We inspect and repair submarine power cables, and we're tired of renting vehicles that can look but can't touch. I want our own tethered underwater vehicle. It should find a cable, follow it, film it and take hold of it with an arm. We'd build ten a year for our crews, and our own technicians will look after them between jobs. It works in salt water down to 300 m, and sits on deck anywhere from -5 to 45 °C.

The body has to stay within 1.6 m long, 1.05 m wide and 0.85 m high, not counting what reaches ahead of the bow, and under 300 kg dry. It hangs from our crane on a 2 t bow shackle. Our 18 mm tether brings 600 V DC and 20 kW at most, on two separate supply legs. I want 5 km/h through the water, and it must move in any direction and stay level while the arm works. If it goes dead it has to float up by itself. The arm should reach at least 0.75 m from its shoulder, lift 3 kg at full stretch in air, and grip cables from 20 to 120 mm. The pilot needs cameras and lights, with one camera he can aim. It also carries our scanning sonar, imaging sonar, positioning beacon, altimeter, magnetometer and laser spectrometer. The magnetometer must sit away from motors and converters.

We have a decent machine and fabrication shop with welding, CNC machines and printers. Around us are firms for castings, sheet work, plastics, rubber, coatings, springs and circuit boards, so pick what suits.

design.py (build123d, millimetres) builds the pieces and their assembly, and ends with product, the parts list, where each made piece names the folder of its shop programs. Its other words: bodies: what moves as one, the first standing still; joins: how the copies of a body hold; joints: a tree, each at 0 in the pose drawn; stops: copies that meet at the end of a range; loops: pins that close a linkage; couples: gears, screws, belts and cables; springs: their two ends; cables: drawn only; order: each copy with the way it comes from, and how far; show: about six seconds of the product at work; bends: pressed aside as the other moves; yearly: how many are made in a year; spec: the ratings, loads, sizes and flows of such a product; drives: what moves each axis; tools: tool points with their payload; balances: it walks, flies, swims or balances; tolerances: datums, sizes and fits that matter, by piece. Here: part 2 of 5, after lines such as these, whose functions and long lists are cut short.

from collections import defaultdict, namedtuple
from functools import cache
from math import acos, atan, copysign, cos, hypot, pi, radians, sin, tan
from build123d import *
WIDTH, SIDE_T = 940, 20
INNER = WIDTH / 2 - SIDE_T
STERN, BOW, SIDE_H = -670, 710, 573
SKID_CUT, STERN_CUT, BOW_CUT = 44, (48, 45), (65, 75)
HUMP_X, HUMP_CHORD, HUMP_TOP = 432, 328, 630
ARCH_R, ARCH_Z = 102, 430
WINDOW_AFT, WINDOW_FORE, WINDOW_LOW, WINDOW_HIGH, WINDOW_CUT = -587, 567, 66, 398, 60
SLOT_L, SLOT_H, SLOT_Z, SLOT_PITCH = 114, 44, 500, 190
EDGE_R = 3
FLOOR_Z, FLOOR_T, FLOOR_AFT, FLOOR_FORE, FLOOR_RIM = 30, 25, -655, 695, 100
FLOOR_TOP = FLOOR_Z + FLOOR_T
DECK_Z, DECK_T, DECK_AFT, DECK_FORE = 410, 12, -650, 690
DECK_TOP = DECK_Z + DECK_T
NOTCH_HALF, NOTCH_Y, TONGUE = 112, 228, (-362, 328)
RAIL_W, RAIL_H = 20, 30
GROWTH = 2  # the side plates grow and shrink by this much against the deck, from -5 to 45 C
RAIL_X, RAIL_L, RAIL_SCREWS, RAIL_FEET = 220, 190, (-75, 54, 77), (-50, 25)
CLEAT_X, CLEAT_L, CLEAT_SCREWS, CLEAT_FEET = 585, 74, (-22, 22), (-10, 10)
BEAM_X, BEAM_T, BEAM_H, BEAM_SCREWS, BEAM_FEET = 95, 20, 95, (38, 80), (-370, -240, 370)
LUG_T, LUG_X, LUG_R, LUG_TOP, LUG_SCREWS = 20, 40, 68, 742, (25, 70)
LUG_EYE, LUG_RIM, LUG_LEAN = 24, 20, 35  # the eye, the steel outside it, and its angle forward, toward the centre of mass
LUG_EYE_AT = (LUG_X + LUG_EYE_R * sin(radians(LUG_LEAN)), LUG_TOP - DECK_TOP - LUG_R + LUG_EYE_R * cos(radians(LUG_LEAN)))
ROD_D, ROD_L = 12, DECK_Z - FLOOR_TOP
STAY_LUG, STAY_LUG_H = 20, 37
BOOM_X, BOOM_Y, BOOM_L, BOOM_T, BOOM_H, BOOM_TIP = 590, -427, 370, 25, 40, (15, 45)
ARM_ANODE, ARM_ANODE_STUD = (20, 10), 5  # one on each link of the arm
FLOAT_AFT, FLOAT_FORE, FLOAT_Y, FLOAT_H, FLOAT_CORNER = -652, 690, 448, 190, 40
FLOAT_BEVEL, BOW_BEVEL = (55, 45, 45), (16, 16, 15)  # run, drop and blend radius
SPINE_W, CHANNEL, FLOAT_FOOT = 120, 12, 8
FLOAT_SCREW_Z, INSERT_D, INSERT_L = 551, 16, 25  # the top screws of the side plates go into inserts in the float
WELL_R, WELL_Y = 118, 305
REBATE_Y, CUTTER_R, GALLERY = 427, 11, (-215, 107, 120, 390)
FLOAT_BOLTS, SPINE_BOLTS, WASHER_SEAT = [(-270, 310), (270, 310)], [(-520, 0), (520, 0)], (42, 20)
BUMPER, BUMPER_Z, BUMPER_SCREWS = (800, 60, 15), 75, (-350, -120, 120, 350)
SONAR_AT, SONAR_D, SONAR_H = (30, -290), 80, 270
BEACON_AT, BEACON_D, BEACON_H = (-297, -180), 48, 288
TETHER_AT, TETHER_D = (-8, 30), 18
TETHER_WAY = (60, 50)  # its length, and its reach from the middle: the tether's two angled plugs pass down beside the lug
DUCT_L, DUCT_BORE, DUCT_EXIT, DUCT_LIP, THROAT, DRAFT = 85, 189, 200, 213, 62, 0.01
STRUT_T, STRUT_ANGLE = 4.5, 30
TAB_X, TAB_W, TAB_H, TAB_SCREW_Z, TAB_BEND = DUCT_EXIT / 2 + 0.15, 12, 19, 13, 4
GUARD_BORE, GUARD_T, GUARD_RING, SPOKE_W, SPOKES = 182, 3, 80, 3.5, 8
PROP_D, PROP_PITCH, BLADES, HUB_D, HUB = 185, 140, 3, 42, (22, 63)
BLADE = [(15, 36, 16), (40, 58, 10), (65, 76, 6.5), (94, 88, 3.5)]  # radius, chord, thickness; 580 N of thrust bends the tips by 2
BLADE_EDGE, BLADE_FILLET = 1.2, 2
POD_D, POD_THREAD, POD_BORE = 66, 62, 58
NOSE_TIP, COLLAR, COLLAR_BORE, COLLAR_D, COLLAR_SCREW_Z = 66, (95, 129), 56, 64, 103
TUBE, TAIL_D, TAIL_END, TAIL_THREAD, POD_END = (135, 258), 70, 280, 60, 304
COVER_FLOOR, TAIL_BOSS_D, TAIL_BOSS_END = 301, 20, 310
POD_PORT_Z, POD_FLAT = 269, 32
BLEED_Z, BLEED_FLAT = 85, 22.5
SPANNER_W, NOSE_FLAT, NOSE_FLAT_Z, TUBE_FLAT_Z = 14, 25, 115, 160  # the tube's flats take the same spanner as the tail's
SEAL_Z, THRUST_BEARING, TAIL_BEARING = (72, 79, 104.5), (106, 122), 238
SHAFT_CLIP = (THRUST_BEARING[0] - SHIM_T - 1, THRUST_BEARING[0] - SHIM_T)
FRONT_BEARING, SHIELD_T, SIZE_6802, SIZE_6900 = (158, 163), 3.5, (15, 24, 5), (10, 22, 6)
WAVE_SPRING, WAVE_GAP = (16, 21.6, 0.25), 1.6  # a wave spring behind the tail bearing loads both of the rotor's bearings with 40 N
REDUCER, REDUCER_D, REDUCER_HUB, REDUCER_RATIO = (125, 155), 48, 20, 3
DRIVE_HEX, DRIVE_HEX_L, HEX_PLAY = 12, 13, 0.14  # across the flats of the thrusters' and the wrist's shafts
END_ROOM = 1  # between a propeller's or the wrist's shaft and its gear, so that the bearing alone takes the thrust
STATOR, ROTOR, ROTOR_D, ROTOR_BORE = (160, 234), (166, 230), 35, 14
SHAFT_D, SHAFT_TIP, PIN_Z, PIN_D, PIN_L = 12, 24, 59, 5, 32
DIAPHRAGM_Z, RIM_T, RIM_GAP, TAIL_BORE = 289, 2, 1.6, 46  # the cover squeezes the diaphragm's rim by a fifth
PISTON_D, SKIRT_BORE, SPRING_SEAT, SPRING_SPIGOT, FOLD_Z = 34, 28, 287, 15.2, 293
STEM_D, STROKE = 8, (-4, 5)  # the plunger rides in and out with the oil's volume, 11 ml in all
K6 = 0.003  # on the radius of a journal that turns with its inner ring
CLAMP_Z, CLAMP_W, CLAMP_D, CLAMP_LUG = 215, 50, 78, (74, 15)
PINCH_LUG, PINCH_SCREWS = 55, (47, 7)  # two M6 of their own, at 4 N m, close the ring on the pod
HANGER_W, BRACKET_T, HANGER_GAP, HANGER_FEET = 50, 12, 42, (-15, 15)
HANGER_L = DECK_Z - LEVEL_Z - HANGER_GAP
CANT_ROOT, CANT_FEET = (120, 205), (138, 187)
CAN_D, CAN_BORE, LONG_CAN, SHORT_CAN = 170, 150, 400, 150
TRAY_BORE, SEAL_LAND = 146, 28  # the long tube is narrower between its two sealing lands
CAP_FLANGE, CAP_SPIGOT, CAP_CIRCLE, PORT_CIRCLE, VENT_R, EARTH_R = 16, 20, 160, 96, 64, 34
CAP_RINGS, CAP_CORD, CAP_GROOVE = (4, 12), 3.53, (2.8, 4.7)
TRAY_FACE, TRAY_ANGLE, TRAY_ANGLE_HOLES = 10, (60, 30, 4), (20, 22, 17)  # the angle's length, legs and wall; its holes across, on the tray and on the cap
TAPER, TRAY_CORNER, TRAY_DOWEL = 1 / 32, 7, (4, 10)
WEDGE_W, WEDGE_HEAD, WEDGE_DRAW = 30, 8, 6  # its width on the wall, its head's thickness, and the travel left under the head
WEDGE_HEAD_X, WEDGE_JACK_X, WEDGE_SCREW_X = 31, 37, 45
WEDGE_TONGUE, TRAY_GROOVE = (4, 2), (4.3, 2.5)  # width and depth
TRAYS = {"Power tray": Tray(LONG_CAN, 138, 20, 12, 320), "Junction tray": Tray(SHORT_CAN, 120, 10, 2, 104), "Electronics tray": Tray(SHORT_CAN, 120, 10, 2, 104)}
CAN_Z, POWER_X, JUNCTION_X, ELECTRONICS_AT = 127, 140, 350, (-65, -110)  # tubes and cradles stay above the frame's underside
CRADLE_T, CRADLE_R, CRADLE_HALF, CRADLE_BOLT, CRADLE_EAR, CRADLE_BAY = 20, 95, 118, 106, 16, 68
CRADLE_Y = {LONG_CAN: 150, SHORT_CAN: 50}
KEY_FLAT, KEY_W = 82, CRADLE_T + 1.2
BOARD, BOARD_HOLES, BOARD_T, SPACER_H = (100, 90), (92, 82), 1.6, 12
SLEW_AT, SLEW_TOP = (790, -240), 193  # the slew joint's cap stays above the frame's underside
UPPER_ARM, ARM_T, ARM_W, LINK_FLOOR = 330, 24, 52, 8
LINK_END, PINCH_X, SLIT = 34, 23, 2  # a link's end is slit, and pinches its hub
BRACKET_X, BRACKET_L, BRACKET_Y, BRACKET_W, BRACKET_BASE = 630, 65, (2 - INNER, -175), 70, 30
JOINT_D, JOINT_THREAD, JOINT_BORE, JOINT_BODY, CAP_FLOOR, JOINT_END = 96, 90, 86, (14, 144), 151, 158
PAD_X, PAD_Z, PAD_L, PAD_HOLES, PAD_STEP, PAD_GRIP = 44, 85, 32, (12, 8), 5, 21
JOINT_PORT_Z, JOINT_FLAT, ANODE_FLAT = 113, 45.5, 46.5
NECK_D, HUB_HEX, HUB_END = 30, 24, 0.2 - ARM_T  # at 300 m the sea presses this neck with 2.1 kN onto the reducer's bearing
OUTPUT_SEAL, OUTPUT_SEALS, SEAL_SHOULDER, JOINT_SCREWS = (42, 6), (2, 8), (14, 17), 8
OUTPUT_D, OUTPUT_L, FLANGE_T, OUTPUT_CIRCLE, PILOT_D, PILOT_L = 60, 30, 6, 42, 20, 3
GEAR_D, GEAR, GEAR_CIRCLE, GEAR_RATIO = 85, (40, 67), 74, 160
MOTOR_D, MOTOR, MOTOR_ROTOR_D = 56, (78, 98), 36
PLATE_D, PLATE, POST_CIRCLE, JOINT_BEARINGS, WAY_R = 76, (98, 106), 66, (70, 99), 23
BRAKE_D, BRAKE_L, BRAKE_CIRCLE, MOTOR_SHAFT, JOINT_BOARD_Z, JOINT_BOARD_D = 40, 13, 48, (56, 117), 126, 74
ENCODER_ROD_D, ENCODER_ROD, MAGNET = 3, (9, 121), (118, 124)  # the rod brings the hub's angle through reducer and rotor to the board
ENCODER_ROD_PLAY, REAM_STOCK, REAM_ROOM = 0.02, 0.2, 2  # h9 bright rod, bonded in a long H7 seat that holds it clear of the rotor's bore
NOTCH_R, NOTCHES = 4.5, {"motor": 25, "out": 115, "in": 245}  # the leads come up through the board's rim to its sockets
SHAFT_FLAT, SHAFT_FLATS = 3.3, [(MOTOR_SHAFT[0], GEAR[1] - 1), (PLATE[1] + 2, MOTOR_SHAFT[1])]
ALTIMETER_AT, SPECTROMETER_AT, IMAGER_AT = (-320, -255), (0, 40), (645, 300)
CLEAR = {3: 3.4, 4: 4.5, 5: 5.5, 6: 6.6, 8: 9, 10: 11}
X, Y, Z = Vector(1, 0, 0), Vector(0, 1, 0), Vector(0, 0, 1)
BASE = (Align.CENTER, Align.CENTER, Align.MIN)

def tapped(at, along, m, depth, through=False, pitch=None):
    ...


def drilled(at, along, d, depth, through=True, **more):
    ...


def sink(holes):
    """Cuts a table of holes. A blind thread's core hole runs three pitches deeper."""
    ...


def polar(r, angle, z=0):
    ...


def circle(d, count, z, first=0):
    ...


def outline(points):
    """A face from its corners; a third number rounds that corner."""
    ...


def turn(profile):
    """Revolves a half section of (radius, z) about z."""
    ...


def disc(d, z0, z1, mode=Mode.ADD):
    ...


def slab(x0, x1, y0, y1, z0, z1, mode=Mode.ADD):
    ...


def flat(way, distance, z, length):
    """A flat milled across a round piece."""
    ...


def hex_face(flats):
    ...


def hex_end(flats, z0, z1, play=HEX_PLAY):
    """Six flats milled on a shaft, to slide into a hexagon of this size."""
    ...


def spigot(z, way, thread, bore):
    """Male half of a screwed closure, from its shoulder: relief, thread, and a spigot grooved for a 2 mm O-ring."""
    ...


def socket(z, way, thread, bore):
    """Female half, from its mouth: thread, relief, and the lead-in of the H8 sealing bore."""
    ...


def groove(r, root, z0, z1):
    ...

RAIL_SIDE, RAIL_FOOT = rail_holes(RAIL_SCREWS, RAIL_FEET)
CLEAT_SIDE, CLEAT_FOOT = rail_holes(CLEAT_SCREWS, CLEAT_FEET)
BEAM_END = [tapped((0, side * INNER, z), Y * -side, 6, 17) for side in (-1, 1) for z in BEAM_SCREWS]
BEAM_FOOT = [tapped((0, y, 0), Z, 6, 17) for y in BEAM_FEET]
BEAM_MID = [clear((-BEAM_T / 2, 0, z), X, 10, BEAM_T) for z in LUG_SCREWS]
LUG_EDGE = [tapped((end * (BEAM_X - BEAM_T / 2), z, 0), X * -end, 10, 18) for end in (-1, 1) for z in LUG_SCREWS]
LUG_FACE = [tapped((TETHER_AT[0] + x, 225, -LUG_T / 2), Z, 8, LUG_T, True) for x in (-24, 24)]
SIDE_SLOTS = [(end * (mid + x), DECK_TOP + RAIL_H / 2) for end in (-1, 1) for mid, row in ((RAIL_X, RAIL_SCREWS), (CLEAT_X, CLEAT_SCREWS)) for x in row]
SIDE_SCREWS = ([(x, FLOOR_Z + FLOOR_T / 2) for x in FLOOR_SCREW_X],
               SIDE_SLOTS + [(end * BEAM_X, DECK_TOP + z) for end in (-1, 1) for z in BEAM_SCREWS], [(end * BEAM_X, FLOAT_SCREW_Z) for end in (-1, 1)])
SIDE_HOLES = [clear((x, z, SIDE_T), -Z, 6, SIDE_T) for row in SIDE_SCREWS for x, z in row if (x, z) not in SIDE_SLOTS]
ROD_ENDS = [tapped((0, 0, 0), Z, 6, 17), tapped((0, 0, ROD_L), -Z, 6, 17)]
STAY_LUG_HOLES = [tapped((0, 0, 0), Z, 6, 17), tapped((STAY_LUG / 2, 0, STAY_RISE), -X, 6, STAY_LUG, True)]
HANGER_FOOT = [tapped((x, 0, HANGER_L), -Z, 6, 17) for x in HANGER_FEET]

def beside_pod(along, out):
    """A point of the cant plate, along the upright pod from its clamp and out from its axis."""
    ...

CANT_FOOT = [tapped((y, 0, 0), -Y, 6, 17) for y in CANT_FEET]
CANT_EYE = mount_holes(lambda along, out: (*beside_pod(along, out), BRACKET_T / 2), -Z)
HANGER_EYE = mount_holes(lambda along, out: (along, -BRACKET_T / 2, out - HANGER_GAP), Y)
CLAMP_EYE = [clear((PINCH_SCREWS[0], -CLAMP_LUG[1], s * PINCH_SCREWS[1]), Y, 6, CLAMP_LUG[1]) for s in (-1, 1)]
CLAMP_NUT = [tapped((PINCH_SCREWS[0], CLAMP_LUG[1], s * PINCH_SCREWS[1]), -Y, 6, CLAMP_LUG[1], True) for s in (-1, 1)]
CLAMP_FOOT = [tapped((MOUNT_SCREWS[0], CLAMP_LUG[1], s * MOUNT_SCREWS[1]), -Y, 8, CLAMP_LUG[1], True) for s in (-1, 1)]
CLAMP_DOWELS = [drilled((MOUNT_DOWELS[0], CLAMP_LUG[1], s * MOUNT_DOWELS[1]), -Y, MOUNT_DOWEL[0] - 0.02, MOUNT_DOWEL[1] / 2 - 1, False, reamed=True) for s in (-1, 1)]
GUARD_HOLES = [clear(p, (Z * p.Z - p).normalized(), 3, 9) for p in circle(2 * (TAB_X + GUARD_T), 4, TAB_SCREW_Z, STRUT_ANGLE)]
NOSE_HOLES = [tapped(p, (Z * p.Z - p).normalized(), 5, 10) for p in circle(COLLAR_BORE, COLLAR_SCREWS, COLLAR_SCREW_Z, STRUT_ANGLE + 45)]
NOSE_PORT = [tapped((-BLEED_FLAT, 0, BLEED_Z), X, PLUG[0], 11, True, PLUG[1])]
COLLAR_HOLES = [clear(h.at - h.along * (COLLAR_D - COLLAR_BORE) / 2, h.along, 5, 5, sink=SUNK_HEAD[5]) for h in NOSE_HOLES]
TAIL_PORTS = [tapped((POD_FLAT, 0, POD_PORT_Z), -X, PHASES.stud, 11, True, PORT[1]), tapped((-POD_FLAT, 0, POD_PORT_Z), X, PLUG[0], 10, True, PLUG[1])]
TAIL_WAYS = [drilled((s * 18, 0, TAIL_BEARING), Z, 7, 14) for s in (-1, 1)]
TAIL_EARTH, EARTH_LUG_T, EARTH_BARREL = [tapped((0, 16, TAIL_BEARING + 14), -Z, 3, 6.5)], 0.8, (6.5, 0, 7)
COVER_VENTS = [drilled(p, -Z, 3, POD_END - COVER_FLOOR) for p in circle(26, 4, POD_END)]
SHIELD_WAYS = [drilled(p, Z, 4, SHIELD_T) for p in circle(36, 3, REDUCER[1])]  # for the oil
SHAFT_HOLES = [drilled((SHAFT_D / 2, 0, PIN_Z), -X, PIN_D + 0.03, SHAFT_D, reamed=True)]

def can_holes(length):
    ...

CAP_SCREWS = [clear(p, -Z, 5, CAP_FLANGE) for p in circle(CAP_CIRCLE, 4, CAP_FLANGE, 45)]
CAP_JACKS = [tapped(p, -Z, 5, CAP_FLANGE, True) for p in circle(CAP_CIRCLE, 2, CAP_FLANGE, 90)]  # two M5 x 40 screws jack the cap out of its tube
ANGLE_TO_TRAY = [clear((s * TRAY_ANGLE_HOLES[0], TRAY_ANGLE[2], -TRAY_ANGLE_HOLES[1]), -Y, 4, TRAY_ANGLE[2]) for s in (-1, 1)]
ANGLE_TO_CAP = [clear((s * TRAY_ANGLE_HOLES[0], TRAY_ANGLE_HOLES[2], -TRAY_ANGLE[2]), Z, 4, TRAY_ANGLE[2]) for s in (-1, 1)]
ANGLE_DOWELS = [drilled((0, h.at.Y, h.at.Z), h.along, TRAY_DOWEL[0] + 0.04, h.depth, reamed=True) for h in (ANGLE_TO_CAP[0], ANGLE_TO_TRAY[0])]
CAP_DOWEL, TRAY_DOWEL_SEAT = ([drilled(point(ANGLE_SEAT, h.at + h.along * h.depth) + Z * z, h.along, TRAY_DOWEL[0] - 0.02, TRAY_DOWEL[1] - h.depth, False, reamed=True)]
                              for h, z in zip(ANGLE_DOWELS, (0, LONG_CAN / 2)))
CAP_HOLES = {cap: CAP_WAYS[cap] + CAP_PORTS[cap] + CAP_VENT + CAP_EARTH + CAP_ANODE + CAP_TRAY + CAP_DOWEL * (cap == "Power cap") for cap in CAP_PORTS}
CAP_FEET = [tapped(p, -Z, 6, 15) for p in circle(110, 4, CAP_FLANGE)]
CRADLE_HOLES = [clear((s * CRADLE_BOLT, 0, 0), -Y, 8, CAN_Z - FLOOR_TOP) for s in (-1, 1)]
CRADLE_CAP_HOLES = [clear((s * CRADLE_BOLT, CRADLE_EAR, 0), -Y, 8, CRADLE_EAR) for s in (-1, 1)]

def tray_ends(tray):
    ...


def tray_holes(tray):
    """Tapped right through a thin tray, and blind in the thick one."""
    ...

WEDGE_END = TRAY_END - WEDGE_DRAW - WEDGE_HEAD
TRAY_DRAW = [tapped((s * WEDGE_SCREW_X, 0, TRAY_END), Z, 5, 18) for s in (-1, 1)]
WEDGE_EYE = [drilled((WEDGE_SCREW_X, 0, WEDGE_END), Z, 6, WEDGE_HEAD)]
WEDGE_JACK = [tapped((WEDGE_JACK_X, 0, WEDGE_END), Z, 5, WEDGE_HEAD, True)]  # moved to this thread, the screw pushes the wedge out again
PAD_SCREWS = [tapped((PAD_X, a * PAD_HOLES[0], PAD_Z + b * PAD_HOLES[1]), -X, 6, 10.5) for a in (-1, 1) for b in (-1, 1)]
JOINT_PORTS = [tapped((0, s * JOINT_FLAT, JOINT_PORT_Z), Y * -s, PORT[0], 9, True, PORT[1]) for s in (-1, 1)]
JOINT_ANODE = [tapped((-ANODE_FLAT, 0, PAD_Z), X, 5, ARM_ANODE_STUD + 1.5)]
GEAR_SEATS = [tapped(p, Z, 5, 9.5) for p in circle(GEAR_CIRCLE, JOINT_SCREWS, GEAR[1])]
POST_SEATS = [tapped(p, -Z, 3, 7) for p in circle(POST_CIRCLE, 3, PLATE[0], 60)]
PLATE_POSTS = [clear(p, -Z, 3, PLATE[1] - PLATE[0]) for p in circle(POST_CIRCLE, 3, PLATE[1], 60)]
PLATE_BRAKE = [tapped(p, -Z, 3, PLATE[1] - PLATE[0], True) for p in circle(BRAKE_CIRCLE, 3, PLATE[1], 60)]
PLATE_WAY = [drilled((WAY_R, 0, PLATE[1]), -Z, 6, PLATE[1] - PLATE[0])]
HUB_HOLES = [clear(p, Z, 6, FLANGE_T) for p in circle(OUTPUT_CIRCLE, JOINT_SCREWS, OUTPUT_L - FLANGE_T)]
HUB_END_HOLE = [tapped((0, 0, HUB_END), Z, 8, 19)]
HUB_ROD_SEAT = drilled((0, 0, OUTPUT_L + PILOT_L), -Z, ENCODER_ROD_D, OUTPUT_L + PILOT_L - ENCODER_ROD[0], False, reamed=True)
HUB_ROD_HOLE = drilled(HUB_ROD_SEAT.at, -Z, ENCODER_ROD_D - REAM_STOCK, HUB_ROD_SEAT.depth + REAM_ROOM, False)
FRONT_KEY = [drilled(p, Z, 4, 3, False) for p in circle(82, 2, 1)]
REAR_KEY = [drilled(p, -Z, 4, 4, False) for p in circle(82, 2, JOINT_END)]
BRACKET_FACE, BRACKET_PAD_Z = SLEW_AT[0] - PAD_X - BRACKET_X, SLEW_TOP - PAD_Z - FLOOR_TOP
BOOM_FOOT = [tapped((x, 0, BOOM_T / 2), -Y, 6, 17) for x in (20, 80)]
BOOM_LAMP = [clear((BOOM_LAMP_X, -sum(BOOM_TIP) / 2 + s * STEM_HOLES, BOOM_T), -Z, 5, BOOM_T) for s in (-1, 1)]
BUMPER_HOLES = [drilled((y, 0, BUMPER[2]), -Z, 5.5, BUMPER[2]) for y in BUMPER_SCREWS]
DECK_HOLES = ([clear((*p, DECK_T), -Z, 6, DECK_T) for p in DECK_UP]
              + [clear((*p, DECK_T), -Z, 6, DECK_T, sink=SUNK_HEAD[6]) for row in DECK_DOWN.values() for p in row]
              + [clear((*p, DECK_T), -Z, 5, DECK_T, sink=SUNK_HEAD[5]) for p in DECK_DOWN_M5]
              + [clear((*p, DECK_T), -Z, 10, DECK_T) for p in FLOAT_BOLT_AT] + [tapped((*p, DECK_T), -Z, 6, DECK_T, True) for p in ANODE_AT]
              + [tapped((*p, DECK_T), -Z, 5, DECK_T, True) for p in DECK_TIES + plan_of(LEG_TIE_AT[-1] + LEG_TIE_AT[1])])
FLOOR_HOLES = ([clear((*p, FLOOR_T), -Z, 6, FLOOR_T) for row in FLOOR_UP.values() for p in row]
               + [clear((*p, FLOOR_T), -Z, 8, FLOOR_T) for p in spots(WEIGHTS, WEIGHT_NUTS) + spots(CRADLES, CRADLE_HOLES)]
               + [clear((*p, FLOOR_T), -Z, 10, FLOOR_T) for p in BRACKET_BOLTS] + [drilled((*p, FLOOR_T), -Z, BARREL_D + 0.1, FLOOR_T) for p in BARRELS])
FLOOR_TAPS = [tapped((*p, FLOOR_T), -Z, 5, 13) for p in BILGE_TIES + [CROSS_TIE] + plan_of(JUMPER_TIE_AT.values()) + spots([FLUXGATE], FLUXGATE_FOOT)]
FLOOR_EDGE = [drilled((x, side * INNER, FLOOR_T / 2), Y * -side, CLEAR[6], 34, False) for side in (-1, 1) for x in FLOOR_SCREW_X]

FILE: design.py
# ================= Frame =================
def make_side_plate():
    with BuildPart() as part:
        with BuildSketch() as plate:
            add(outline([(STERN, SKID_CUT, 20), (STERN + SKID_CUT, 0, 20), (BOW - SKID_CUT, 0, 20), (BOW, SKID_CUT, 20), (BOW, SIDE_H - BOW_CUT[1], 20),
                         (BOW - BOW_CUT[0], SIDE_H, 20), (STERN + STERN_CUT[0], SIDE_H, 20), (STERN, SIDE_H - STERN_CUT[1], 20)]))
            for x in (-HUMP_X, HUMP_X):  # humps that guard the upright ducts
                add(Face(Wire([Edge.make_three_point_arc((x - HUMP_CHORD / 2, SIDE_H), (x, HUMP_TOP), (x + HUMP_CHORD / 2, SIDE_H)).reversed(),
                               Edge.make_line((x - HUMP_CHORD / 2, SIDE_H), (x + HUMP_CHORD / 2, SIDE_H))])))
            fillet([v for v in plate.vertices() if abs(abs(abs(v.X) - HUMP_X) - HUMP_CHORD / 2) < 0.01], 20)
            with BuildSketch(mode=Mode.SUBTRACT) as window:
                outer, inner = HUMP_X + ARCH_R, HUMP_X - ARCH_R
                add(outline([(WINDOW_AFT, WINDOW_LOW + WINDOW_CUT, 20), (WINDOW_AFT + WINDOW_CUT, WINDOW_LOW, 20), (WINDOW_FORE - WINDOW_CUT, WINDOW_LOW, 20),
                             (WINDOW_FORE, WINDOW_LOW + WINDOW_CUT, 20), (WINDOW_FORE, WINDOW_HIGH + outer - WINDOW_FORE, 20), (outer, WINDOW_HIGH, 20), (outer, ARCH_Z),
                             (inner, ARCH_Z), (inner, WINDOW_HIGH, 12), (-inner, WINDOW_HIGH, 12), (-inner, ARCH_Z), (-outer, ARCH_Z), (-outer, WINDOW_HIGH, 20),
                             (WINDOW_AFT, WINDOW_HIGH + outer + WINDOW_AFT, 20)]))
                with Locations((-HUMP_X, ARCH_Z), (HUMP_X, ARCH_Z)):  # arches for the upright thrusters' wash
                    Circle(ARCH_R)
            with Locations((0, SLOT_Z)), GridLocations(SLOT_PITCH, 0, 3, 1):
                SlotOverall(SLOT_L, SLOT_H, mode=Mode.SUBTRACT)
        extrude(amount=SIDE_T)
        fillet(part.edges().group_by(Axis.Z)[0] + part.edges().group_by(Axis.Z)[-1], EDGE_R)
        sink(SIDE_HOLES)
        with BuildSketch(), Locations(SIDE_SLOTS):  # under the washers
            SlotCenterToCenter(2 * GROWTH, CLEAR[6])
        extrude(amount=SIDE_T, mode=Mode.SUBTRACT)
    return part.part


def openings(rows, radius):
    for x0, x1, y0, y1 in rows:
        add(outline([(x0, y0, radius), (x1, y0, radius), (x1, y1, radius), (x0, y1, radius)]), mode=Mode.SUBTRACT)


def make_bottom_frame():
    rim = INNER - FLOOR_RIM
    with BuildPart() as part:
        with BuildSketch():
            with Locations(((FLOOR_AFT + FLOOR_FORE) / 2, 0)):
                RectangleRounded(FLOOR_FORE - FLOOR_AFT, 2 * INNER, 5)
            bays = [(-560, -350), (-290, -165), *[(x - CRADLE_BAY, x + CRADLE_BAY) for x in (POWER_X, JUNCTION_X)], (490, 600)]
            openings([(a, b, -rim, rim) for a, b in bays] + [(-130, 15, 130, rim), (-130, 15, -rim, -230)], 25)
            with Locations(SPECTROMETER_AT):  # the probe looks down through the frame
                Circle(22, mode=Mode.SUBTRACT)
            with Locations(ALTIMETER_AT):
                Circle(7.5, mode=Mode.SUBTRACT)
            with Locations([(ELECTRONICS_AT[0] + p.X, ELECTRONICS_AT[1] + p.Y) for p in circle(CAP_CIRCLE, 4, 0, 45)]):  # room for the cap's screw heads
                Circle(7.5, mode=Mode.SUBTRACT)
        extrude(amount=FLOOR_T)
        sink(FLOOR_HOLES + FLOOR_EDGE + FLOOR_TAPS)
    return part.part


def deck_plan():
    """The deck is notched for the four upright thrusters; aft, a tongue carries each level thruster."""
    near, far = HUMP_X - NOTCH_HALF, HUMP_X + NOTCH_HALF
    port = [(DECK_FORE, INNER, 5), (far, INNER, 3), (far, NOTCH_Y, 40), (near, NOTCH_Y, 40), (near, INNER, 3), (TONGUE[0], INNER, 5), (*TONGUE, 10),
            (-near, TONGUE[1] - 15, 10), (-near, NOTCH_Y, 40), (-far, NOTCH_Y, 40), (-far, INNER, 3), (DECK_AFT, INNER, 5)]
    with BuildSketch() as plan:
        add(outline(port + [(x, -y, r) for x, y, r in port[::-1]]))
        openings([(-470, -130, -95, 95), (-60, 60, -210, 330)]
                 + [(a, b, c, d) for a, b in ((-250, -130), (130, 290)) for c, d in ((130, 290), (-290, -130))], 25)
        with Locations(SONAR_AT, BEACON_AT):
            Circle(10, mode=Mode.SUBTRACT)
    return plan.sketch


def make_deck():
    with BuildPart() as part:
        extrude(deck_plan(), DECK_T)
        sink(DECK_HOLES)
    return part.part


def rail(length, holes):
    with BuildPart() as part:
        Box(length, RAIL_W, RAIL_H, align=BASE)
        sink(holes)
    return part.part


def make_deck_rail():
    return rail(RAIL_L, RAIL_SIDE + RAIL_FOOT)


def make_deck_cleat():
    return rail(CLEAT_L, CLEAT_SIDE + CLEAT_FOOT)


def make_lift_beam():
    with BuildPart() as part:
        Box(BEAM_T, 2 * INNER, BEAM_H, align=BASE)
        sink(BEAM_END + BEAM_FOOT + BEAM_MID)
    return part.part


def lug_plan():
    half, eye = BEAM_X - BEAM_T / 2, LUG_TOP - DECK_TOP - LUG_R
    with BuildSketch() as plan:
        add(outline([(-half, 0), (half, 0), (half, BEAM_H + 30, 40), (LUG_X + LUG_R, eye - 60, 40), (LUG_X + LUG_R, eye), (LUG_X - LUG_R, eye),
                     (LUG_X - LUG_R - 18, eye - 22, 10), (-half, BEAM_H + 10, 20)]))
        with Locations((LUG_X, eye)):
            Circle(LUG_R)
        with Locations(LUG_EYE_AT):  # eye for a 2 t bow shackle to EN 13889, 48 long inside
            Circle(LUG_EYE / 2, mode=Mode.SUBTRACT)
    return plan.sketch


def make_lifting_lug():
    with BuildPart() as part:
        extrude(lug_plan(), LUG_T / 2, both=True)
        sink(LUG_EDGE + LUG_FACE)
    return part.part


def make_tie_rod():
    with BuildPart() as part:
        disc(ROD_D, 0, ROD_L)
        sink(ROD_ENDS)
    return part.part


def make_stay_lug():
    with BuildPart() as part:
        Box(STAY_LUG, STAY_LUG, STAY_LUG_H, align=BASE)
        sink(STAY_LUG_HOLES)
    return part.part


def make_sensor_boom():
    with BuildPart() as part:
        extrude(outline([(0, 0), (0, -BOOM_H, 5), (200, -BOOM_H, 100), (260, -BOOM_TIP[1], 100), (BOOM_L, -BOOM_TIP[1], 8), (BOOM_L, -BOOM_TIP[0], 3),
                         (280, -BOOM_TIP[0], 100), (130, 0, 100)]), BOOM_T)
        sink(BOOM_FOOT + BOOM_LAMP)
    return part.part


# ================= Float =================
def float_edge(face, top, bevel):
    """The float's rounded chamfer, from the foot of a wall to the top."""
    run, drop, blend = bevel
    return [(face, 0), (face, top - drop, blend), (face - copysign(run, face), top, blend)]


def float_profile(low, high, top, high_bevel):
    corners = float_edge(high, top, high_bevel) + float_edge(low, top, FLOAT_BEVEL)[::-1]
    return outline([p if p[1] else (*p, FLOAT_FOOT) for p in corners])


def beam_slots():
    for x in (-BEAM_X, BEAM_X):
        slab(x - CUTTER_R - 1, x + CUTTER_R + 1, -WIDTH, WIDTH, 0, BEAM_H + 2, Mode.SUBTRACT)


def float_holes(bolts, top):
    return [drilled((x, y, top), -Z, 14, top, seat=(WASHER_SEAT[0], WASHER_SEAT[1] + top - FLOAT_H)) for x, y in bolts]


def bumper_pilots(side):
    return [drilled((FLOAT_FORE, y, BUMPER_Z), -X, 3.5, 35, False) for y in BUMPER_SCREWS if y * side > 0]


def insert_seats(side):
    return [drilled((x, side * FLOAT_Y, z - DECK_TOP), Y * -side, INSERT_D + 0.2, INSERT_L - INNER + FLOAT_Y, False) for x, z in SIDE_SCREWS[2]]


def float_block(side, sockets=()):
    inside = SPINE_W / 2
    with BuildPart() as part:
        with BuildSketch():
            add(outline([(x, side * y, r) for x, y, r in ((FLOAT_AFT, inside, CHANNEL), (FLOAT_FORE, inside, CHANNEL), (FLOAT_FORE, FLOAT_Y, FLOAT_CORNER), (FLOAT_AFT, FLOAT_Y, FLOAT_CORNER))]))
            with Locations([(x, side * (WELL_Y + 100)) for x in (-HUMP_X, HUMP_X)]):  # wells of the upright thrusters
                SlotCenterToCenter(200, 2 * WELL_R, rotation=90, mode=Mode.SUBTRACT)
            for at, d in sockets:
                with Locations(at):
                    Circle(d / 2 + 2, mode=Mode.SUBTRACT)
        extrude(amount=FLOAT_H)
        extrude(Plane.XZ * float_profile(FLOAT_AFT, FLOAT_FORE, FLOAT_H, BOW_BEVEL), WIDTH, both=True, mode=Mode.INTERSECT)
        extrude(Plane.YZ * float_profile(-FLOAT_Y, FLOAT_Y, FLOAT_H, FLOAT_BEVEL), 2 * FLOAT_FORE, both=True, mode=Mode.INTERSECT)
        slab(-WIDTH, WIDTH, side * REBATE_Y, side * WIDTH, 0, RAIL_H + 2, Mode.SUBTRACT)  # room for the deck rails
        beam_slots()
        with BuildSketch():  # free-flooding gallery for the sonar's and the beacon's leads
            add(outline([(x, side * y, 2 * CUTTER_R) for x, y in (GALLERY[::2], GALLERY[1:3], GALLERY[1::2], GALLERY[::3])]))
        extrude(amount=BEAM_H + 2, mode=Mode.SUBTRACT)
        sink(float_holes([(x, side * y) for x, y in FLOAT_BOLTS], FLOAT_H) + bumper_pilots(side) + insert_seats(side))
    return part.part


def make_port_float():
    return float_block(1)


def make_starboard_float():
    return float_block(-1, [(SONAR_AT, SONAR_D), (BEACON_AT, BEACON_D)])


def make_float_spine():
    top = FLOAT_H - CHANNEL
    with BuildPart() as part:
        extrude(Plane.XZ * float_profile(FLOAT_AFT + CHANNEL, FLOAT_FORE - CHANNEL, top, BOW_BEVEL), SPINE_W / 2, both=True)
        beam_slots()
        with BuildSketch():  # way for the lifting lug, its screws and the tether
            RectangleRounded(2 * (BEAM_X + 30), LUG_T + 6, CUTTER_R)
            with Locations((TETHER_AT[0], TETHER_WAY[1] / 2)):
                RectangleRounded(*TETHER_WAY, CUTTER_R)
        extrude(amount=top, mode=Mode.SUBTRACT)
        sink(float_holes(SPINE_BOLTS, top))
    return part.part


def bumper_plan():
    with BuildSketch() as plan:
        RectangleRounded(*BUMPER[:2], 15)
    return plan.sketch


def make_bumper():
    with BuildPart() as part:
        extrude(bumper_plan(), BUMPER[2])
        sink(BUMPER_HOLES)
    return part.part


# ================= Thruster =================
COLLAR_FOOT = COLLAR_D / 2 + DRAFT * (COLLAR[1] - COLLAR[0])
STRUT_EDGE = [(COLLAR_FOOT - 1, COLLAR[0] + 1), (DUCT_BORE / 2 + 1, THROAT - 1)]


def moulded_duct():
    """Ring, four struts and the collar on the pod's nose. The mould parts at the lip, the throat and under the struts."""
    bore, lip, seat = DUCT_BORE / 2, DUCT_LIP / 2, COLLAR_BORE / 2 + 0.1
    with BuildPart() as part:
        turn(STRUT_EDGE + [(bore + 2.5, THROAT + 7), (lip - 4, DUCT_L - 3), (COLLAR_FOOT - 1, COLLAR[0] + 16)])
        strut = Plane.YZ * outline([(s * (STRUT_T / 2 - DRAFT * rise), THROAT + rise) for s, rise in ((-1, -5), (1, -5), (1, 55), (-1, 55))])
        add(Solid.extrude(strut.rotate(Axis.Z, STRUT_ANGLE), polar(DUCT_LIP, STRUT_ANGLE)), mode=Mode.INTERSECT)
        add([part.part.rotate(Axis.Z, a) for a in (90, 180, 270)])
        turn([(bore + DRAFT * THROAT, 0), (DUCT_EXIT / 2, 0, TAB_BEND), (DUCT_EXIT / 2 + DRAFT * THROAT, THROAT + 2, 25), (lip, DUCT_L), (lip - 4, DUCT_L, 2), (bore + 0.4, THROAT + 4, 15), (bore, THROAT)])
        turn([(seat + DRAFT * (COLLAR[1] - COLLAR[0]), COLLAR[0]), (COLLAR_FOOT, COLLAR[0]), (COLLAR_D / 2, COLLAR[1]), (seat, COLLAR[1])])
    return part.part


def make_duct():
    with BuildPart() as part:
        add(moulded_duct())
        sink(GUARD_HOLES + COLLAR_HOLES)
    return part.part


def guard_plan(reach):
    """Rim, spokes and eye, with four tabs that reach so far out."""
    with BuildSketch() as plan:
        Circle(TAB_X - TAB_BEND - 0.2)
        with PolarLocations(reach / 2, 4, STRUT_ANGLE):
            Rectangle(reach, TAB_W)
        with BuildSketch(mode=Mode.SUBTRACT):
            Circle(GUARD_BORE / 2)
            Circle(GUARD_RING / 2, mode=Mode.SUBTRACT)
            with PolarLocations(GUARD_BORE / 3, SPOKES, STRUT_ANGLE):
                Rectangle(GUARD_BORE / 2, SPOKE_W, mode=Mode.SUBTRACT)
        Circle(GUARD_RING / 2 - SPOKE_W, mode=Mode.SUBTRACT)
    return plan.sketch


def make_guard():
    root, outside = TAB_X - TAB_BEND - 1, TAB_X + GUARD_T
    tab = Plane.XZ * outline([(root, -GUARD_T), (outside, -GUARD_T, TAB_BEND + GUARD_T), (outside, TAB_H), (TAB_X, TAB_H), (TAB_X, 0, TAB_BEND), (root, 0)])
    with BuildPart() as part:
        extrude(guard_plan(root), GUARD_T, dir=-Z)
        for k in range(4):
            extrude(Rot(Z=STRUT_ANGLE + 90 * k) * tab, TAB_W / 2, both=True)
        sink(GUARD_HOLES)
    return part.part


def propeller(hand):
    """Wide-tipped blades of constant pitch on a hub that a cross pin drives."""
    sections = []
    for r, chord, thick in BLADE:
        lead = atan(PROP_PITCH / (2 * pi * r))
        c, edge = chord / 2, BLADE_EDGE / 2
        foil = Wire([Edge.make_three_point_arc((-c, edge), (0, thick / 2), (c, edge)), Edge.make_line((c, edge), (c, -edge)),
                     Edge.make_three_point_arc((c, -edge), (0, -thick / 2), (-c, -edge)), Edge.make_line((-c, -edge), (-c, edge))])
        sections.append(Plane((r, 0, sum(HUB) / 2), x_dir=(0, cos(lead), hand * sin(lead)), z_dir=X) * foil)
    blade = Solid.make_loft(sections) & Solid.make_cylinder(PROP_D / 2, DUCT_L).rotate(Axis.Z, 180)
    with BuildPart() as part:
        turn([(0, HUB[0]), (HUB_D / 2 - 2, HUB[0]), (HUB_D / 2, HUB[0] + 3), (HUB_D / 2, HUB[1]), (0, HUB[1])])
        with PolarLocations(0, BLADES):
            add(blade)
        fillet([e for e in part.edges() if e.geom_type not in (GeomType.LINE, GeomType.CIRCLE) and all(abs(hypot(*tuple(e @ t)[:2]) - HUB_D / 2) < 0.01 for t in (0, 0.5, 1))], BLADE_FILLET)
        disc(SHAFT_D + 0.2, *HUB, Mode.SUBTRACT)
        slab(-PIN_L / 2 - 0.3, PIN_L / 2 + 0.3, -PIN_D / 2 - 0.1, PIN_D / 2 + 0.1, PIN_Z - PIN_D / 2, HUB[1], Mode.SUBTRACT)  # shuts the pin in
    return part.part


def make_right_hand_propeller():
    return propeller(1)


def make_left_hand_propeller():
    return propeller(-1)

def revolved(profile, holes=()):
    with BuildPart() as part:
        turn(profile)
        if holes:
            sink(holes)
    return part.part


CONE = [(5, 6), (9, 6), (17, 12, 10), (HUB_D / 2 - 2, HUB[0] - 3), (HUB_D / 2 - 2, HUB[0]), (2.75, HUB[0]), (2.75, 13), (5, 13)]
# The shield sits in the reducer's bore, so that its bearing holds the sun wheel in the middle of the planets. The sun draws out through it.
SHIELD_RIM, SHIELD_R = REDUCER[1] + SHIELD_T, REDUCER_D / 2 - 0.015
SHIELD = [(10.75, REDUCER[1] + 0.5), (21, REDUCER[1] + 0.5), (21, REDUCER[1]), (SHIELD_R - 0.3, REDUCER[1]), (SHIELD_R, REDUCER[1] + 0.3), (SHIELD_R, SHIELD_RIM), (14.5, SHIELD_RIM),
          (14.5, FRONT_BEARING[1]), (12.4, FRONT_BEARING[1]), (12, FRONT_BEARING[1] - 0.4), (12, FRONT_BEARING[0]), (10.75, FRONT_BEARING[0])]
NOSE = ([(6.5, NOSE_TIP), (HUB_D / 2, NOSE_TIP), (COLLAR_BORE / 2, COLLAR[0]), (COLLAR_BORE / 2, COLLAR[1] + 1), (POD_D / 2, COLLAR[1] + 1), (POD_D / 2, TUBE[0])]
        + spigot(TUBE[0], 1, POD_THREAD, POD_BORE) + [(26.5, REDUCER[1]), (26.5, SHIELD_RIM), (REDUCER_D / 2 + 0.5, SHIELD_RIM), (REDUCER_D / 2, SHIELD_RIM - 0.5), (REDUCER_D / 2, REDUCER[0])]
        + [(14.5, REDUCER[0]), (14, REDUCER[0] - 0.5)] + groove(14, 14.7, THRUST_BEARING[1] + 1.3, THRUST_BEARING[1])
        + [(14, THRUST_BEARING[0]), (12.5, THRUST_BEARING[0]), (12.5, SEAL_Z[1] + 1), (11.5, SEAL_Z[1]), (11.5, SEAL_Z[0]), (6.5, SEAL_Z[0])])
POD_TUBE = ([(POD_D / 2, TUBE[0]), (POD_D / 2, TUBE[1])] + socket(TUBE[1], -1, POD_THREAD, POD_BORE) + groove(POD_BORE / 2, 27, STATOR[0], STATOR[0] - 4)
            + socket(TUBE[0], 1, POD_THREAD, POD_BORE)[::-1])
WAVE_SEAT = TAIL_BEARING + 6 + WAVE_GAP
TAIL = (spigot(TUBE[1], -1, POD_THREAD, POD_BORE)[::-1] + [(TAIL_D / 2 - 1, TUBE[1]), (TAIL_D / 2, TUBE[1] + 1), (TAIL_D / 2, TAIL_END), (TAIL_THREAD / 2 - 1.2, TAIL_END),
        (TAIL_THREAD / 2 - 1.2, TAIL_END + 3), (TAIL_THREAD / 2, TAIL_END + 3), (TAIL_THREAD / 2, DIAPHRAGM_Z - 1), (TAIL_THREAD / 2 - 1, DIAPHRAGM_Z), (TAIL_BORE / 2, DIAPHRAGM_Z),
        (TAIL_BORE / 2, TAIL_BEARING + 14), (9, TAIL_BEARING + 14), (9, WAVE_SEAT), (11, WAVE_SEAT), (11, TAIL_BEARING + 0.5), (11.5, TAIL_BEARING)])
COVER = [(TAIL_THREAD / 2, TAIL_END), (TAIL_D / 2, TAIL_END), (TAIL_D / 2, POD_END - 9), (TAIL_D / 2 - 9, POD_END, 5), (TAIL_BOSS_D / 2, POD_END), (TAIL_BOSS_D / 2, TAIL_BOSS_END - 1),
         (TAIL_BOSS_D / 2 - 1, TAIL_BOSS_END), (STEM_D / 2, TAIL_BOSS_END), (STEM_D / 2, COVER_FLOOR), (TAIL_BORE / 2, COVER_FLOOR),
         (TAIL_BORE / 2, DIAPHRAGM_Z + RIM_GAP), (TAIL_THREAD / 2 + 0.2, DIAPHRAGM_Z + RIM_GAP), (TAIL_THREAD / 2 + 0.2, DIAPHRAGM_Z - 2), (TAIL_THREAD / 2, DIAPHRAGM_Z - 2)]
# The stem never leaves the cover's boss: an E-clip stops it inward, and the spring's spigot outward.
STEM_R, STEM_ROOT, STEM_CLIP = STEM_D / 2 - 0.1, COVER_FLOOR - STROKE[1], TAIL_BOSS_END - STROKE[0]
STEM_END = STEM_CLIP + 4
SKIRT_END = STEM_ROOT - 0.5  # the skirt backs the diaphragm's sleeve up to its fold over the whole stroke
PLUNGER = ([(0, TAIL_END), (PISTON_D / 2 - 1, TAIL_END), (PISTON_D / 2, TAIL_END + 1), (PISTON_D / 2, SKIRT_END, 0.5), (SPRING_SPIGOT / 2, SKIRT_END), (SPRING_SPIGOT / 2, STEM_ROOT), (STEM_R, STEM_ROOT)]
           + groove(STEM_R, 3, STEM_CLIP, STEM_CLIP + 0.75) + [(STEM_R, STEM_END - 0.5), (STEM_R - 0.5, STEM_END), (0, STEM_END)])
PLUNGER_PULL = [tapped((0, 0, STEM_END), -Z, 3, 8)]  # for the screw that holds it at mid-stroke while the pod is filled
SHAFT_HEX, MOTOR_HEX = (REDUCER[0] - END_ROOM, REDUCER[0] + DRIVE_HEX_L), (REDUCER[1] + 0.5 - DRIVE_HEX_L, REDUCER[1] + 0.5)
SHAFT_GROOVE = (SHAFT_CLIP[0], SHAFT_CLIP[0] + 1.1)
SHAFT = ([(0, SHAFT_TIP), (SHAFT_D / 2 - 0.8, SHAFT_TIP), (SHAFT_D / 2 - 0.01, SHAFT_TIP + 0.8)] + groove(SHAFT_D / 2 - 0.01, 5.75, *SHAFT_GROOVE)[:3]
         + [(SHAFT_D / 2 + K6, SHAFT_GROOVE[1]), (SHAFT_D / 2 + K6, THRUST_BEARING[1]), (7.75, THRUST_BEARING[1]), (7.75, SHAFT_HEX[1] - 2), (5.75, SHAFT_HEX[1]), (0, SHAFT_HEX[1])])
MOTOR_SPINDLE = [(0, MOTOR_HEX[0]), (5.75, MOTOR_HEX[0]), (7.2, MOTOR_HEX[0] + 1.5), (7.2, FRONT_BEARING[0] - 1.5), (7.5 + K6, FRONT_BEARING[0] - 0.5),
                 (7.5 + K6, FRONT_BEARING[1]), (8.7, FRONT_BEARING[1]), (8.7, ROTOR[0]), (ROTOR_BORE / 2 - 0.02, ROTOR[0]), (ROTOR_BORE / 2 - 0.02, TAIL_BEARING - 0.6),
                 (6.4, TAIL_BEARING), (5 + K6, TAIL_BEARING), (5 + K6, TAIL_BEARING + 6.5), (4.5, TAIL_BEARING + 7), (0, TAIL_BEARING + 7)]
SHAFT_END = [tapped((0, 0, SHAFT_TIP), Z, 5, 11)]
SPRING = {"wire": 1.2, "outer": 18, "active_coils": 3, "free_length": 26, "fitted_length": COVER_FLOOR - SPRING_SEAT}


def make_propeller_cone():
    return revolved(CONE)


def make_pod_nose():
    with BuildPart() as part:
        turn(NOSE)
        flat(-X, BLEED_FLAT, BLEED_Z, 15)  # seat of the bleed plug
        for way in (X, -X):
            flat(way, NOSE_FLAT, NOSE_FLAT_Z, SPANNER_W)
        sink(NOSE_HOLES + NOSE_PORT)
    return part.part


def make_pod_tube():
    with BuildPart() as part:
        turn(POD_TUBE)
        for way in (X, -X):
            flat(way, POD_FLAT, TUBE_FLAT_Z, SPANNER_W)
    return part.part


def make_motor_shield():
    return revolved(SHIELD, SHIELD_WAYS)


def make_pod_tail():
    with BuildPart() as part:
        turn(TAIL)
        for way in (X, -X):  # seats of the connector and the oil plug
            flat(way, POD_FLAT, POD_PORT_Z, 30)
        sink(TAIL_PORTS + TAIL_WAYS + TAIL_EARTH)
    return part.part


def make_pod_cover():
    return revolved(COVER, COVER_VENTS)


def make_plunger():
    with BuildPart() as part:
        turn(PLUNGER)
        with BuildSketch(Plane.XY.offset(SPRING_SEAT)):  # the spring's pocket inside the skirt
            Circle(SKIRT_BORE / 2)
            Circle(SPRING_SPIGOT / 2, mode=Mode.SUBTRACT)
        extrude(amount=STEM_ROOT - SPRING_SEAT, mode=Mode.SUBTRACT)
        sink(PLUNGER_PULL)
    return part.part


def make_plunger_spring():
    return ring(SPRING["outer"] - 2 * SPRING["wire"], SPRING["outer"], 0, SPRING["fitted_length"])


def make_propeller_shaft():
    with BuildPart() as part:
        turn(SHAFT)
        hex_end(DRIVE_HEX, *SHAFT_HEX)
        sink(SHAFT_END + SHAFT_HOLES)
    return part.part


def make_motor_shaft():
    with BuildPart() as part:
        turn(MOTOR_SPINDLE)
        hex_end(DRIVE_HEX, *MOTOR_HEX)
    return part.part


def slit_ring(lug, half, slit):
    """A clamp ring with two pinch lugs that end at x = lug."""
    with BuildSketch() as plan:
        Circle(CLAMP_D / 2)
        with Locations((lug / 2, 0)):
            RectangleRounded(abs(lug), 2 * half, 2)
        fillet([v for v in plan.vertices() if abs(hypot(v.X, v.Y) - CLAMP_D / 2) < 0.01 and abs(abs(v.Y) - half) < 0.01], 6.5)
        Circle(POD_D / 2 + 0.03, mode=Mode.SUBTRACT)
        with Locations((lug, 0)):
            Rectangle(abs(lug) + 10, slit, mode=Mode.SUBTRACT)
    return plan.sketch


def make_pod_clamp():
    with BuildPart() as part:
        extrude(slit_ring(*CLAMP_LUG, 2), CLAMP_W / 2, both=True)
        slab(PINCH_LUG, CLAMP_LUG[0], -CLAMP_D, 0, -CLAMP_W, CLAMP_W, Mode.SUBTRACT)  # the lug that springs is shorter than the foot
        sink(CLAMP_EYE + CLAMP_NUT + CLAMP_FOOT + CLAMP_DOWELS)
    return part.part


def make_hanger():
    with BuildPart() as part:
        Box(HANGER_W, BRACKET_T, HANGER_L, align=BASE)
        sink(HANGER_FOOT + HANGER_EYE)
    return part.part


def cant_plan():
    return outline([(CANT_ROOT[0], 0), (CANT_ROOT[0], -45, 15), (*beside_pod(10, CLAMP_LUG[0]), 20), (*beside_pod(CLAMP_W / 2, CLAMP_LUG[0]), 6),
                    (*beside_pod(CLAMP_W / 2, HANGER_GAP), 4), (*beside_pod(-30, HANGER_GAP), 10), (CANT_ROOT[1], -22, 10), (CANT_ROOT[1], 0)])


def make_cant_plate():
    with BuildPart() as part:
        extrude(cant_plan(), BRACKET_T / 2, both=True)
        sink(CANT_FOOT + CANT_EYE)
    return part.part


# ================= Pressure housings =================
def can_profile(length):
    end, r = length / 2, CAN_BORE / 2
    half = [(CAN_D / 2, end), (r + 1, end), (r, end - 2.5)] + [(r, end - SEAL_LAND), (TRAY_BORE / 2, end - SEAL_LAND - 4)] * (length == LONG_CAN)
    return half + [(a, -z) for a, z in half[::-1]]


CAP_LAND = CAN_BORE / 2 - 0.05
CAP = ([(0, -CAP_SPIGOT), (CAP_LAND - 1, -CAP_SPIGOT), (CAP_LAND, 1 - CAP_SPIGOT)]
       + [p for z in CAP_RINGS[::-1] for p in groove(CAP_LAND, CAN_BORE / 2 - CAP_GROOVE[0], -z - CAP_GROOVE[1], -z)]
       + [(CAP_LAND, 0), (CAN_D / 2, 0), (CAN_D / 2, CAP_FLANGE - 0.5), (CAN_D / 2 - 0.5, CAP_FLANGE), (0, CAP_FLANGE)])


def keyed_tube(length):
    with BuildPart() as part:
        turn(can_profile(length))
        for way in (Y, -Y):
            for end in (-1, 1):
                flat(way, KEY_FLAT, end * CRADLE_Y[length], KEY_W)
        sink(can_holes(length))
    return part.part


def make_long_tube():
    return keyed_tube(LONG_CAN)


def make_short_tube():
    return keyed_tube(SHORT_CAN)


def make_upright_tube():
    return revolved(can_profile(SHORT_CAN), can_holes(SHORT_CAN))


def make_port_cap():
    return revolved(CAP, CAP_SCREWS + CAP_JACKS + CAP_HOLES["Port cap"])


def make_power_cap():
    return revolved(CAP, CAP_SCREWS + CAP_JACKS + CAP_HOLES["Power cap"])


def make_junction_cap():
    return revolved(CAP, CAP_SCREWS + CAP_JACKS + CAP_HOLES["Junction cap"])


def make_base_cap():
    return revolved(CAP, CAP_SCREWS + CAP_JACKS + CAP_FEET)


def tray(name):
    t, ends = TRAYS[name], tray_ends(name)
    with BuildPart() as part:
        slab(-t.width / 2, t.width / 2, TRAY_FACE - t.thick, TRAY_FACE, *ends)
        sink(tray_holes(name))
    return part.part


def tray_edge(z, inset=0):
    """A point (x, z) on the power tray's tapered edge, or so far inside it."""
    return TRAYS["Power tray"].width / 2 - TAPER * (tray_ends("Power tray")[1] - z) - inset, z


def make_power_tray():
    far, near = tray_ends("Power tray")
    edge = [tray_edge(far, TRAY_CORNER), tray_edge(far + TRAY_CORNER), tray_edge(near)]
    way = Plane.XZ * outline([tray_edge(far, TRAY_GROOVE[1]), (CAN_BORE, far), (CAN_BORE, near), tray_edge(near, TRAY_GROOVE[1])])
    with BuildPart() as part:
        extrude(Plane.XZ * outline(edge + [(-x, z) for x, z in edge[::-1]]), TRAY_FACE, both=True)
        for angle in (0, 180):  # grooves for the wedges' tongues
            extrude(Rot(Z=angle) * way, TRAY_GROOVE[0] / 2, both=True, mode=Mode.SUBTRACT)
        sink(tray_holes("Power tray") + TRAY_DOWEL_SEAT + TRAY_DRAW)
    return part.part


def make_tray_wedge():
    """A taper gib with a head; its back follows the tube's bore, and its tongue carries the tray."""
    tip, neck, back = tray_ends("Power tray")[1] - WEDGE_DRAW, WEDGE_END + WEDGE_HEAD, CAN_BORE / 2
    with BuildPart() as part:
        for width, inset in ((WEDGE_W, 0), WEDGE_TONGUE):
            extrude(Plane.XZ * outline([tray_edge(tip, inset), (back, tip), (back, WEDGE_END), (WEDGE_HEAD_X, WEDGE_END), (WEDGE_HEAD_X, neck), (*tray_edge(neck, inset), 6.5)]),
                    width / 2, both=True)
        disc(TRAY_BORE, WEDGE_END, tip, Mode.INTERSECT)
        sink(WEDGE_EYE + WEDGE_JACK)
    return part.part


def make_junction_tray():
    return tray("Junction tray")


def make_electronics_tray():
    return tray("Electronics tray")


def make_tray_angle():
    length, leg, wall = TRAY_ANGLE
    with BuildPart() as part:
        slab(-length / 2, length / 2, 0, wall, -leg, 0)
        slab(-length / 2, length / 2, 0, leg, -wall, 0)
        sink(ANGLE_TO_TRAY + ANGLE_TO_CAP + ANGLE_DOWELS)
    return part.part


def half_ring(way, gap, ear, holes):
    with BuildPart() as part:
        with BuildSketch() as plan:
            Circle(CRADLE_R)
            RectangleRounded(2 * CRADLE_HALF, 2 * ear, 3)
            fillet([v for v in plan.vertices() if abs(abs(v.Y) - ear) < 0.01 and abs(v.X) < CRADLE_R], 4.5)
            with BuildSketch(mode=Mode.SUBTRACT):
                Circle(CAN_D / 2)
                Rectangle(2 * CAN_D, 2 * KEY_FLAT + 0.2, mode=Mode.INTERSECT)
            with Locations((0, way * (gap - CRADLE_HALF))):
                Rectangle(3 * CRADLE_HALF, 2 * CRADLE_HALF, mode=Mode.SUBTRACT)
        extrude(amount=CRADLE_T / 2, both=True)
        sink(holes)
    return part.part


def make_cradle():
    return half_ring(-1, 0, CAN_Z - FLOOR_TOP, CRADLE_HOLES)


def make_cradle_cap():
    return half_ring(1, 0.3, CRADLE_EAR, CRADLE_CAP_HOLES)


def board():
    with BuildPart() as part:
        with BuildSketch():
            RectangleRounded(*BOARD, 3)
            with GridLocations(*BOARD_HOLES, 2, 2):
                Circle(1.6, mode=Mode.SUBTRACT)
        extrude(amount=BOARD_T)
    return part.part


def make_control_board():
    return board()


def make_dimmer_board():
    return board()


# ================= Arm joint =================
JOINT = ([(JOINT_D / 2, JOINT_BODY[0]), (JOINT_D / 2, JOINT_BODY[1])] + socket(JOINT_BODY[1], -1, JOINT_THREAD, JOINT_BORE)
         + [(JOINT_BORE / 2, JOINT_BODY[1] - 20.5), (PLATE_D / 2 + 0.5, JOINT_BODY[1] - 20.5), (PLATE_D / 2, JOINT_BODY[1] - 21), (PLATE_D / 2, MOTOR[1]), (MOTOR_D / 2 + 0.5, MOTOR[1]),
            (MOTOR_D / 2, MOTOR[1] - 0.5), (MOTOR_D / 2, MOTOR[0]), (22, MOTOR[0]), (22, MOTOR[0] - 2.5), (10, MOTOR[0] - 2.5), (9.5, MOTOR[0] - 3), (9.5, JOINT_BEARINGS[0]),
            (8, JOINT_BEARINGS[0]), (8, GEAR[1]), (GEAR_D / 2 + 0.02, GEAR[1]), (GEAR_D / 2 + 0.02, GEAR[1] - 9), (JOINT_BORE / 2, GEAR[1] - 10)]
         + socket(JOINT_BODY[0], 1, JOINT_THREAD, JOINT_BORE)[::-1])
# The sea presses the output seals with 2.1 kN onto the front cap's shoulder. Behind it the hub's flange, its screws and the reducer are dry.
SEAL_R, FLANGE_ROOM = OUTPUT_SEAL[0] / 2, OUTPUT_D / 2 + 2
FRONT_CAP = ([(SEAL_R + 0.5, 1), (JOINT_D / 2 - 1, 1), (JOINT_D / 2, 2), (JOINT_D / 2, JOINT_BODY[0])] + spigot(JOINT_BODY[0], 1, JOINT_THREAD, JOINT_BORE)
             + [(FLANGE_ROOM, JOINT_BODY[0] + 20), (FLANGE_ROOM, SEAL_SHOULDER[1]), (NECK_D / 2 + 0.25, SEAL_SHOULDER[1]), (NECK_D / 2 + 0.25, SEAL_SHOULDER[0]), (SEAL_R, SEAL_SHOULDER[0]), (SEAL_R, 2)])
REAR_CAP = (spigot(JOINT_BODY[1], -1, JOINT_THREAD, JOINT_BORE)[::-1] + [(JOINT_D / 2, JOINT_BODY[1]), (JOINT_D / 2, JOINT_END, 3), (0, JOINT_END), (0, CAP_FLOOR),
            (JOINT_BOARD_D / 2 + 2, CAP_FLOOR), (JOINT_BOARD_D / 2 + 2, JOINT_BODY[1] - 20)])
PILOT_R = PILOT_D / 2 - 0.02
OUTPUT_HUB = [(0, HUB_END), (HUB_HEX / 2 - 0.5, HUB_END), (NECK_D / 2 - 0.6, HUB_END + 2), (NECK_D / 2 - 0.6, 0), (NECK_D / 2, 1.6), (NECK_D / 2, OUTPUT_L - FLANGE_T, 0.5),
              (OUTPUT_D / 2, OUTPUT_L - FLANGE_T), (OUTPUT_D / 2, OUTPUT_L), (PILOT_R, OUTPUT_L), (PILOT_R, OUTPUT_L + PILOT_L - 0.5), (PILOT_R - 0.5, OUTPUT_L + PILOT_L), (0, OUTPUT_L + PILOT_L)]
ROD_WAY = (ENCODER_ROD_D + 0.5) / 2
ROTOR_SHAFT = [(ROD_WAY, MOTOR_SHAFT[0]), (3.5, MOTOR_SHAFT[0]), (4, MOTOR_SHAFT[0] + 0.5), (4, GEAR[1] - 1), (4.6, GEAR[1] - 1), (5 + K6, GEAR[1] - 0.5), (5 + K6, JOINT_BEARINGS[0] + 5),
               (5.98, JOINT_BEARINGS[0] + 5), (5.98, JOINT_BEARINGS[1]), (5 + K6, JOINT_BEARINGS[1]), (5 + K6, PLATE[1] + 1.5), (4.6, PLATE[1] + 2), (4, PLATE[1] + 2),
               (4, MOTOR_SHAFT[1] - 0.5), (3.5, MOTOR_SHAFT[1]), (ROD_WAY, MOTOR_SHAFT[1])]
BEARING_PLATE = [(10, PLATE[0]), (PLATE_D / 2 - 0.52, PLATE[0]), (PLATE_D / 2 - 0.02, PLATE[0] + 0.5), (PLATE_D / 2 - 0.02, PLATE[1]), (8, PLATE[1]),
                 (8, JOINT_BEARINGS[1] + 5.2), (9.5, JOINT_BEARINGS[1] + 5.2), (9.5, PLATE[0] + 0.5)]


def make_joint_housing():
    with BuildPart() as part:
        turn(JOINT)
        flat(X, PAD_X, PAD_Z, PAD_L + 0.2)
        flat(-X, ANODE_FLAT, PAD_Z, ARM_ANODE[0] + 2)
        for way in (Y, -Y):
            flat(way, JOINT_FLAT, JOINT_PORT_Z, 23)
        sink(PAD_SCREWS + JOINT_ANODE + JOINT_PORTS + GEAR_SEATS + POST_SEATS)
    return part.part


def make_joint_front_cap():
    return revolved(FRONT_CAP, FRONT_KEY)


def make_joint_rear_cap():
    return revolved(REAR_CAP, REAR_KEY)


def make_output_hub():
    with BuildPart() as part:
        turn(OUTPUT_HUB)
        hex_end(HUB_HEX, HUB_END, 0)
        sink(HUB_HOLES + HUB_END_HOLE + [HUB_ROD_SEAT, HUB_ROD_HOLE])
    return part.part


def make_encoder_rod():
    return ring(0, ENCODER_ROD_D - ENCODER_ROD_PLAY, *ENCODER_ROD)


def make_rotor_shaft():
    with BuildPart() as part:
        turn(ROTOR_SHAFT)
        for ends in SHAFT_FLATS:  # drive the wave generator and the brake disc
            slab(SHAFT_FLAT, 10, -10, 10, *ends, Mode.SUBTRACT)
    return part.part


def make_bearing_plate():
    return revolved(BEARING_PLATE, PLATE_POSTS + PLATE_BRAKE + PLATE_WAY)


def make_joint_board():
    with BuildPart() as part:
        with BuildSketch():
            Circle(JOINT_BOARD_D / 2)
            with PolarLocations(POST_CIRCLE / 2, 3, 60):
                Circle(1.6, mode=Mode.SUBTRACT)
            with Locations([polar(JOINT_BOARD_D / 2, angle) for angle in NOTCHES.values()]):
                Circle(NOTCH_R, mode=Mode.SUBTRACT)
        extrude(amount=BOARD_T)
    return part.part


# ================= Arm links =================
def hub_clamp(x, way):
    """A broached hexagon for a joint's hub, slit to the link's end."""
    extrude(Pos(X * x) * hex_face(HUB_HEX), ARM_T, mode=Mode.SUBTRACT)
    slab(x, x + way * LINK_END, -SLIT / 2, SLIT / 2, 0, ARM_T, Mode.SUBTRACT)


def bracket_plan():
    """The foot runs along the bow from the post, and reaches forward to the slew joint's pad."""
    (out, inboard), half, wall = (y - SLEW_AT[1] for y in BRACKET_Y), BRACKET_W / 2, BRACKET_FACE - PAD_GRIP
    return outline([(0, out, 3), (BRACKET_L, out, 3), (BRACKET_L, -inboard, 20), (wall - 5, -half, 12), (BRACKET_FACE, -half), (BRACKET_FACE, half),
                    (wall - 5, half, 12), (BRACKET_L - 5, inboard, 5), (0, inboard, 3)])
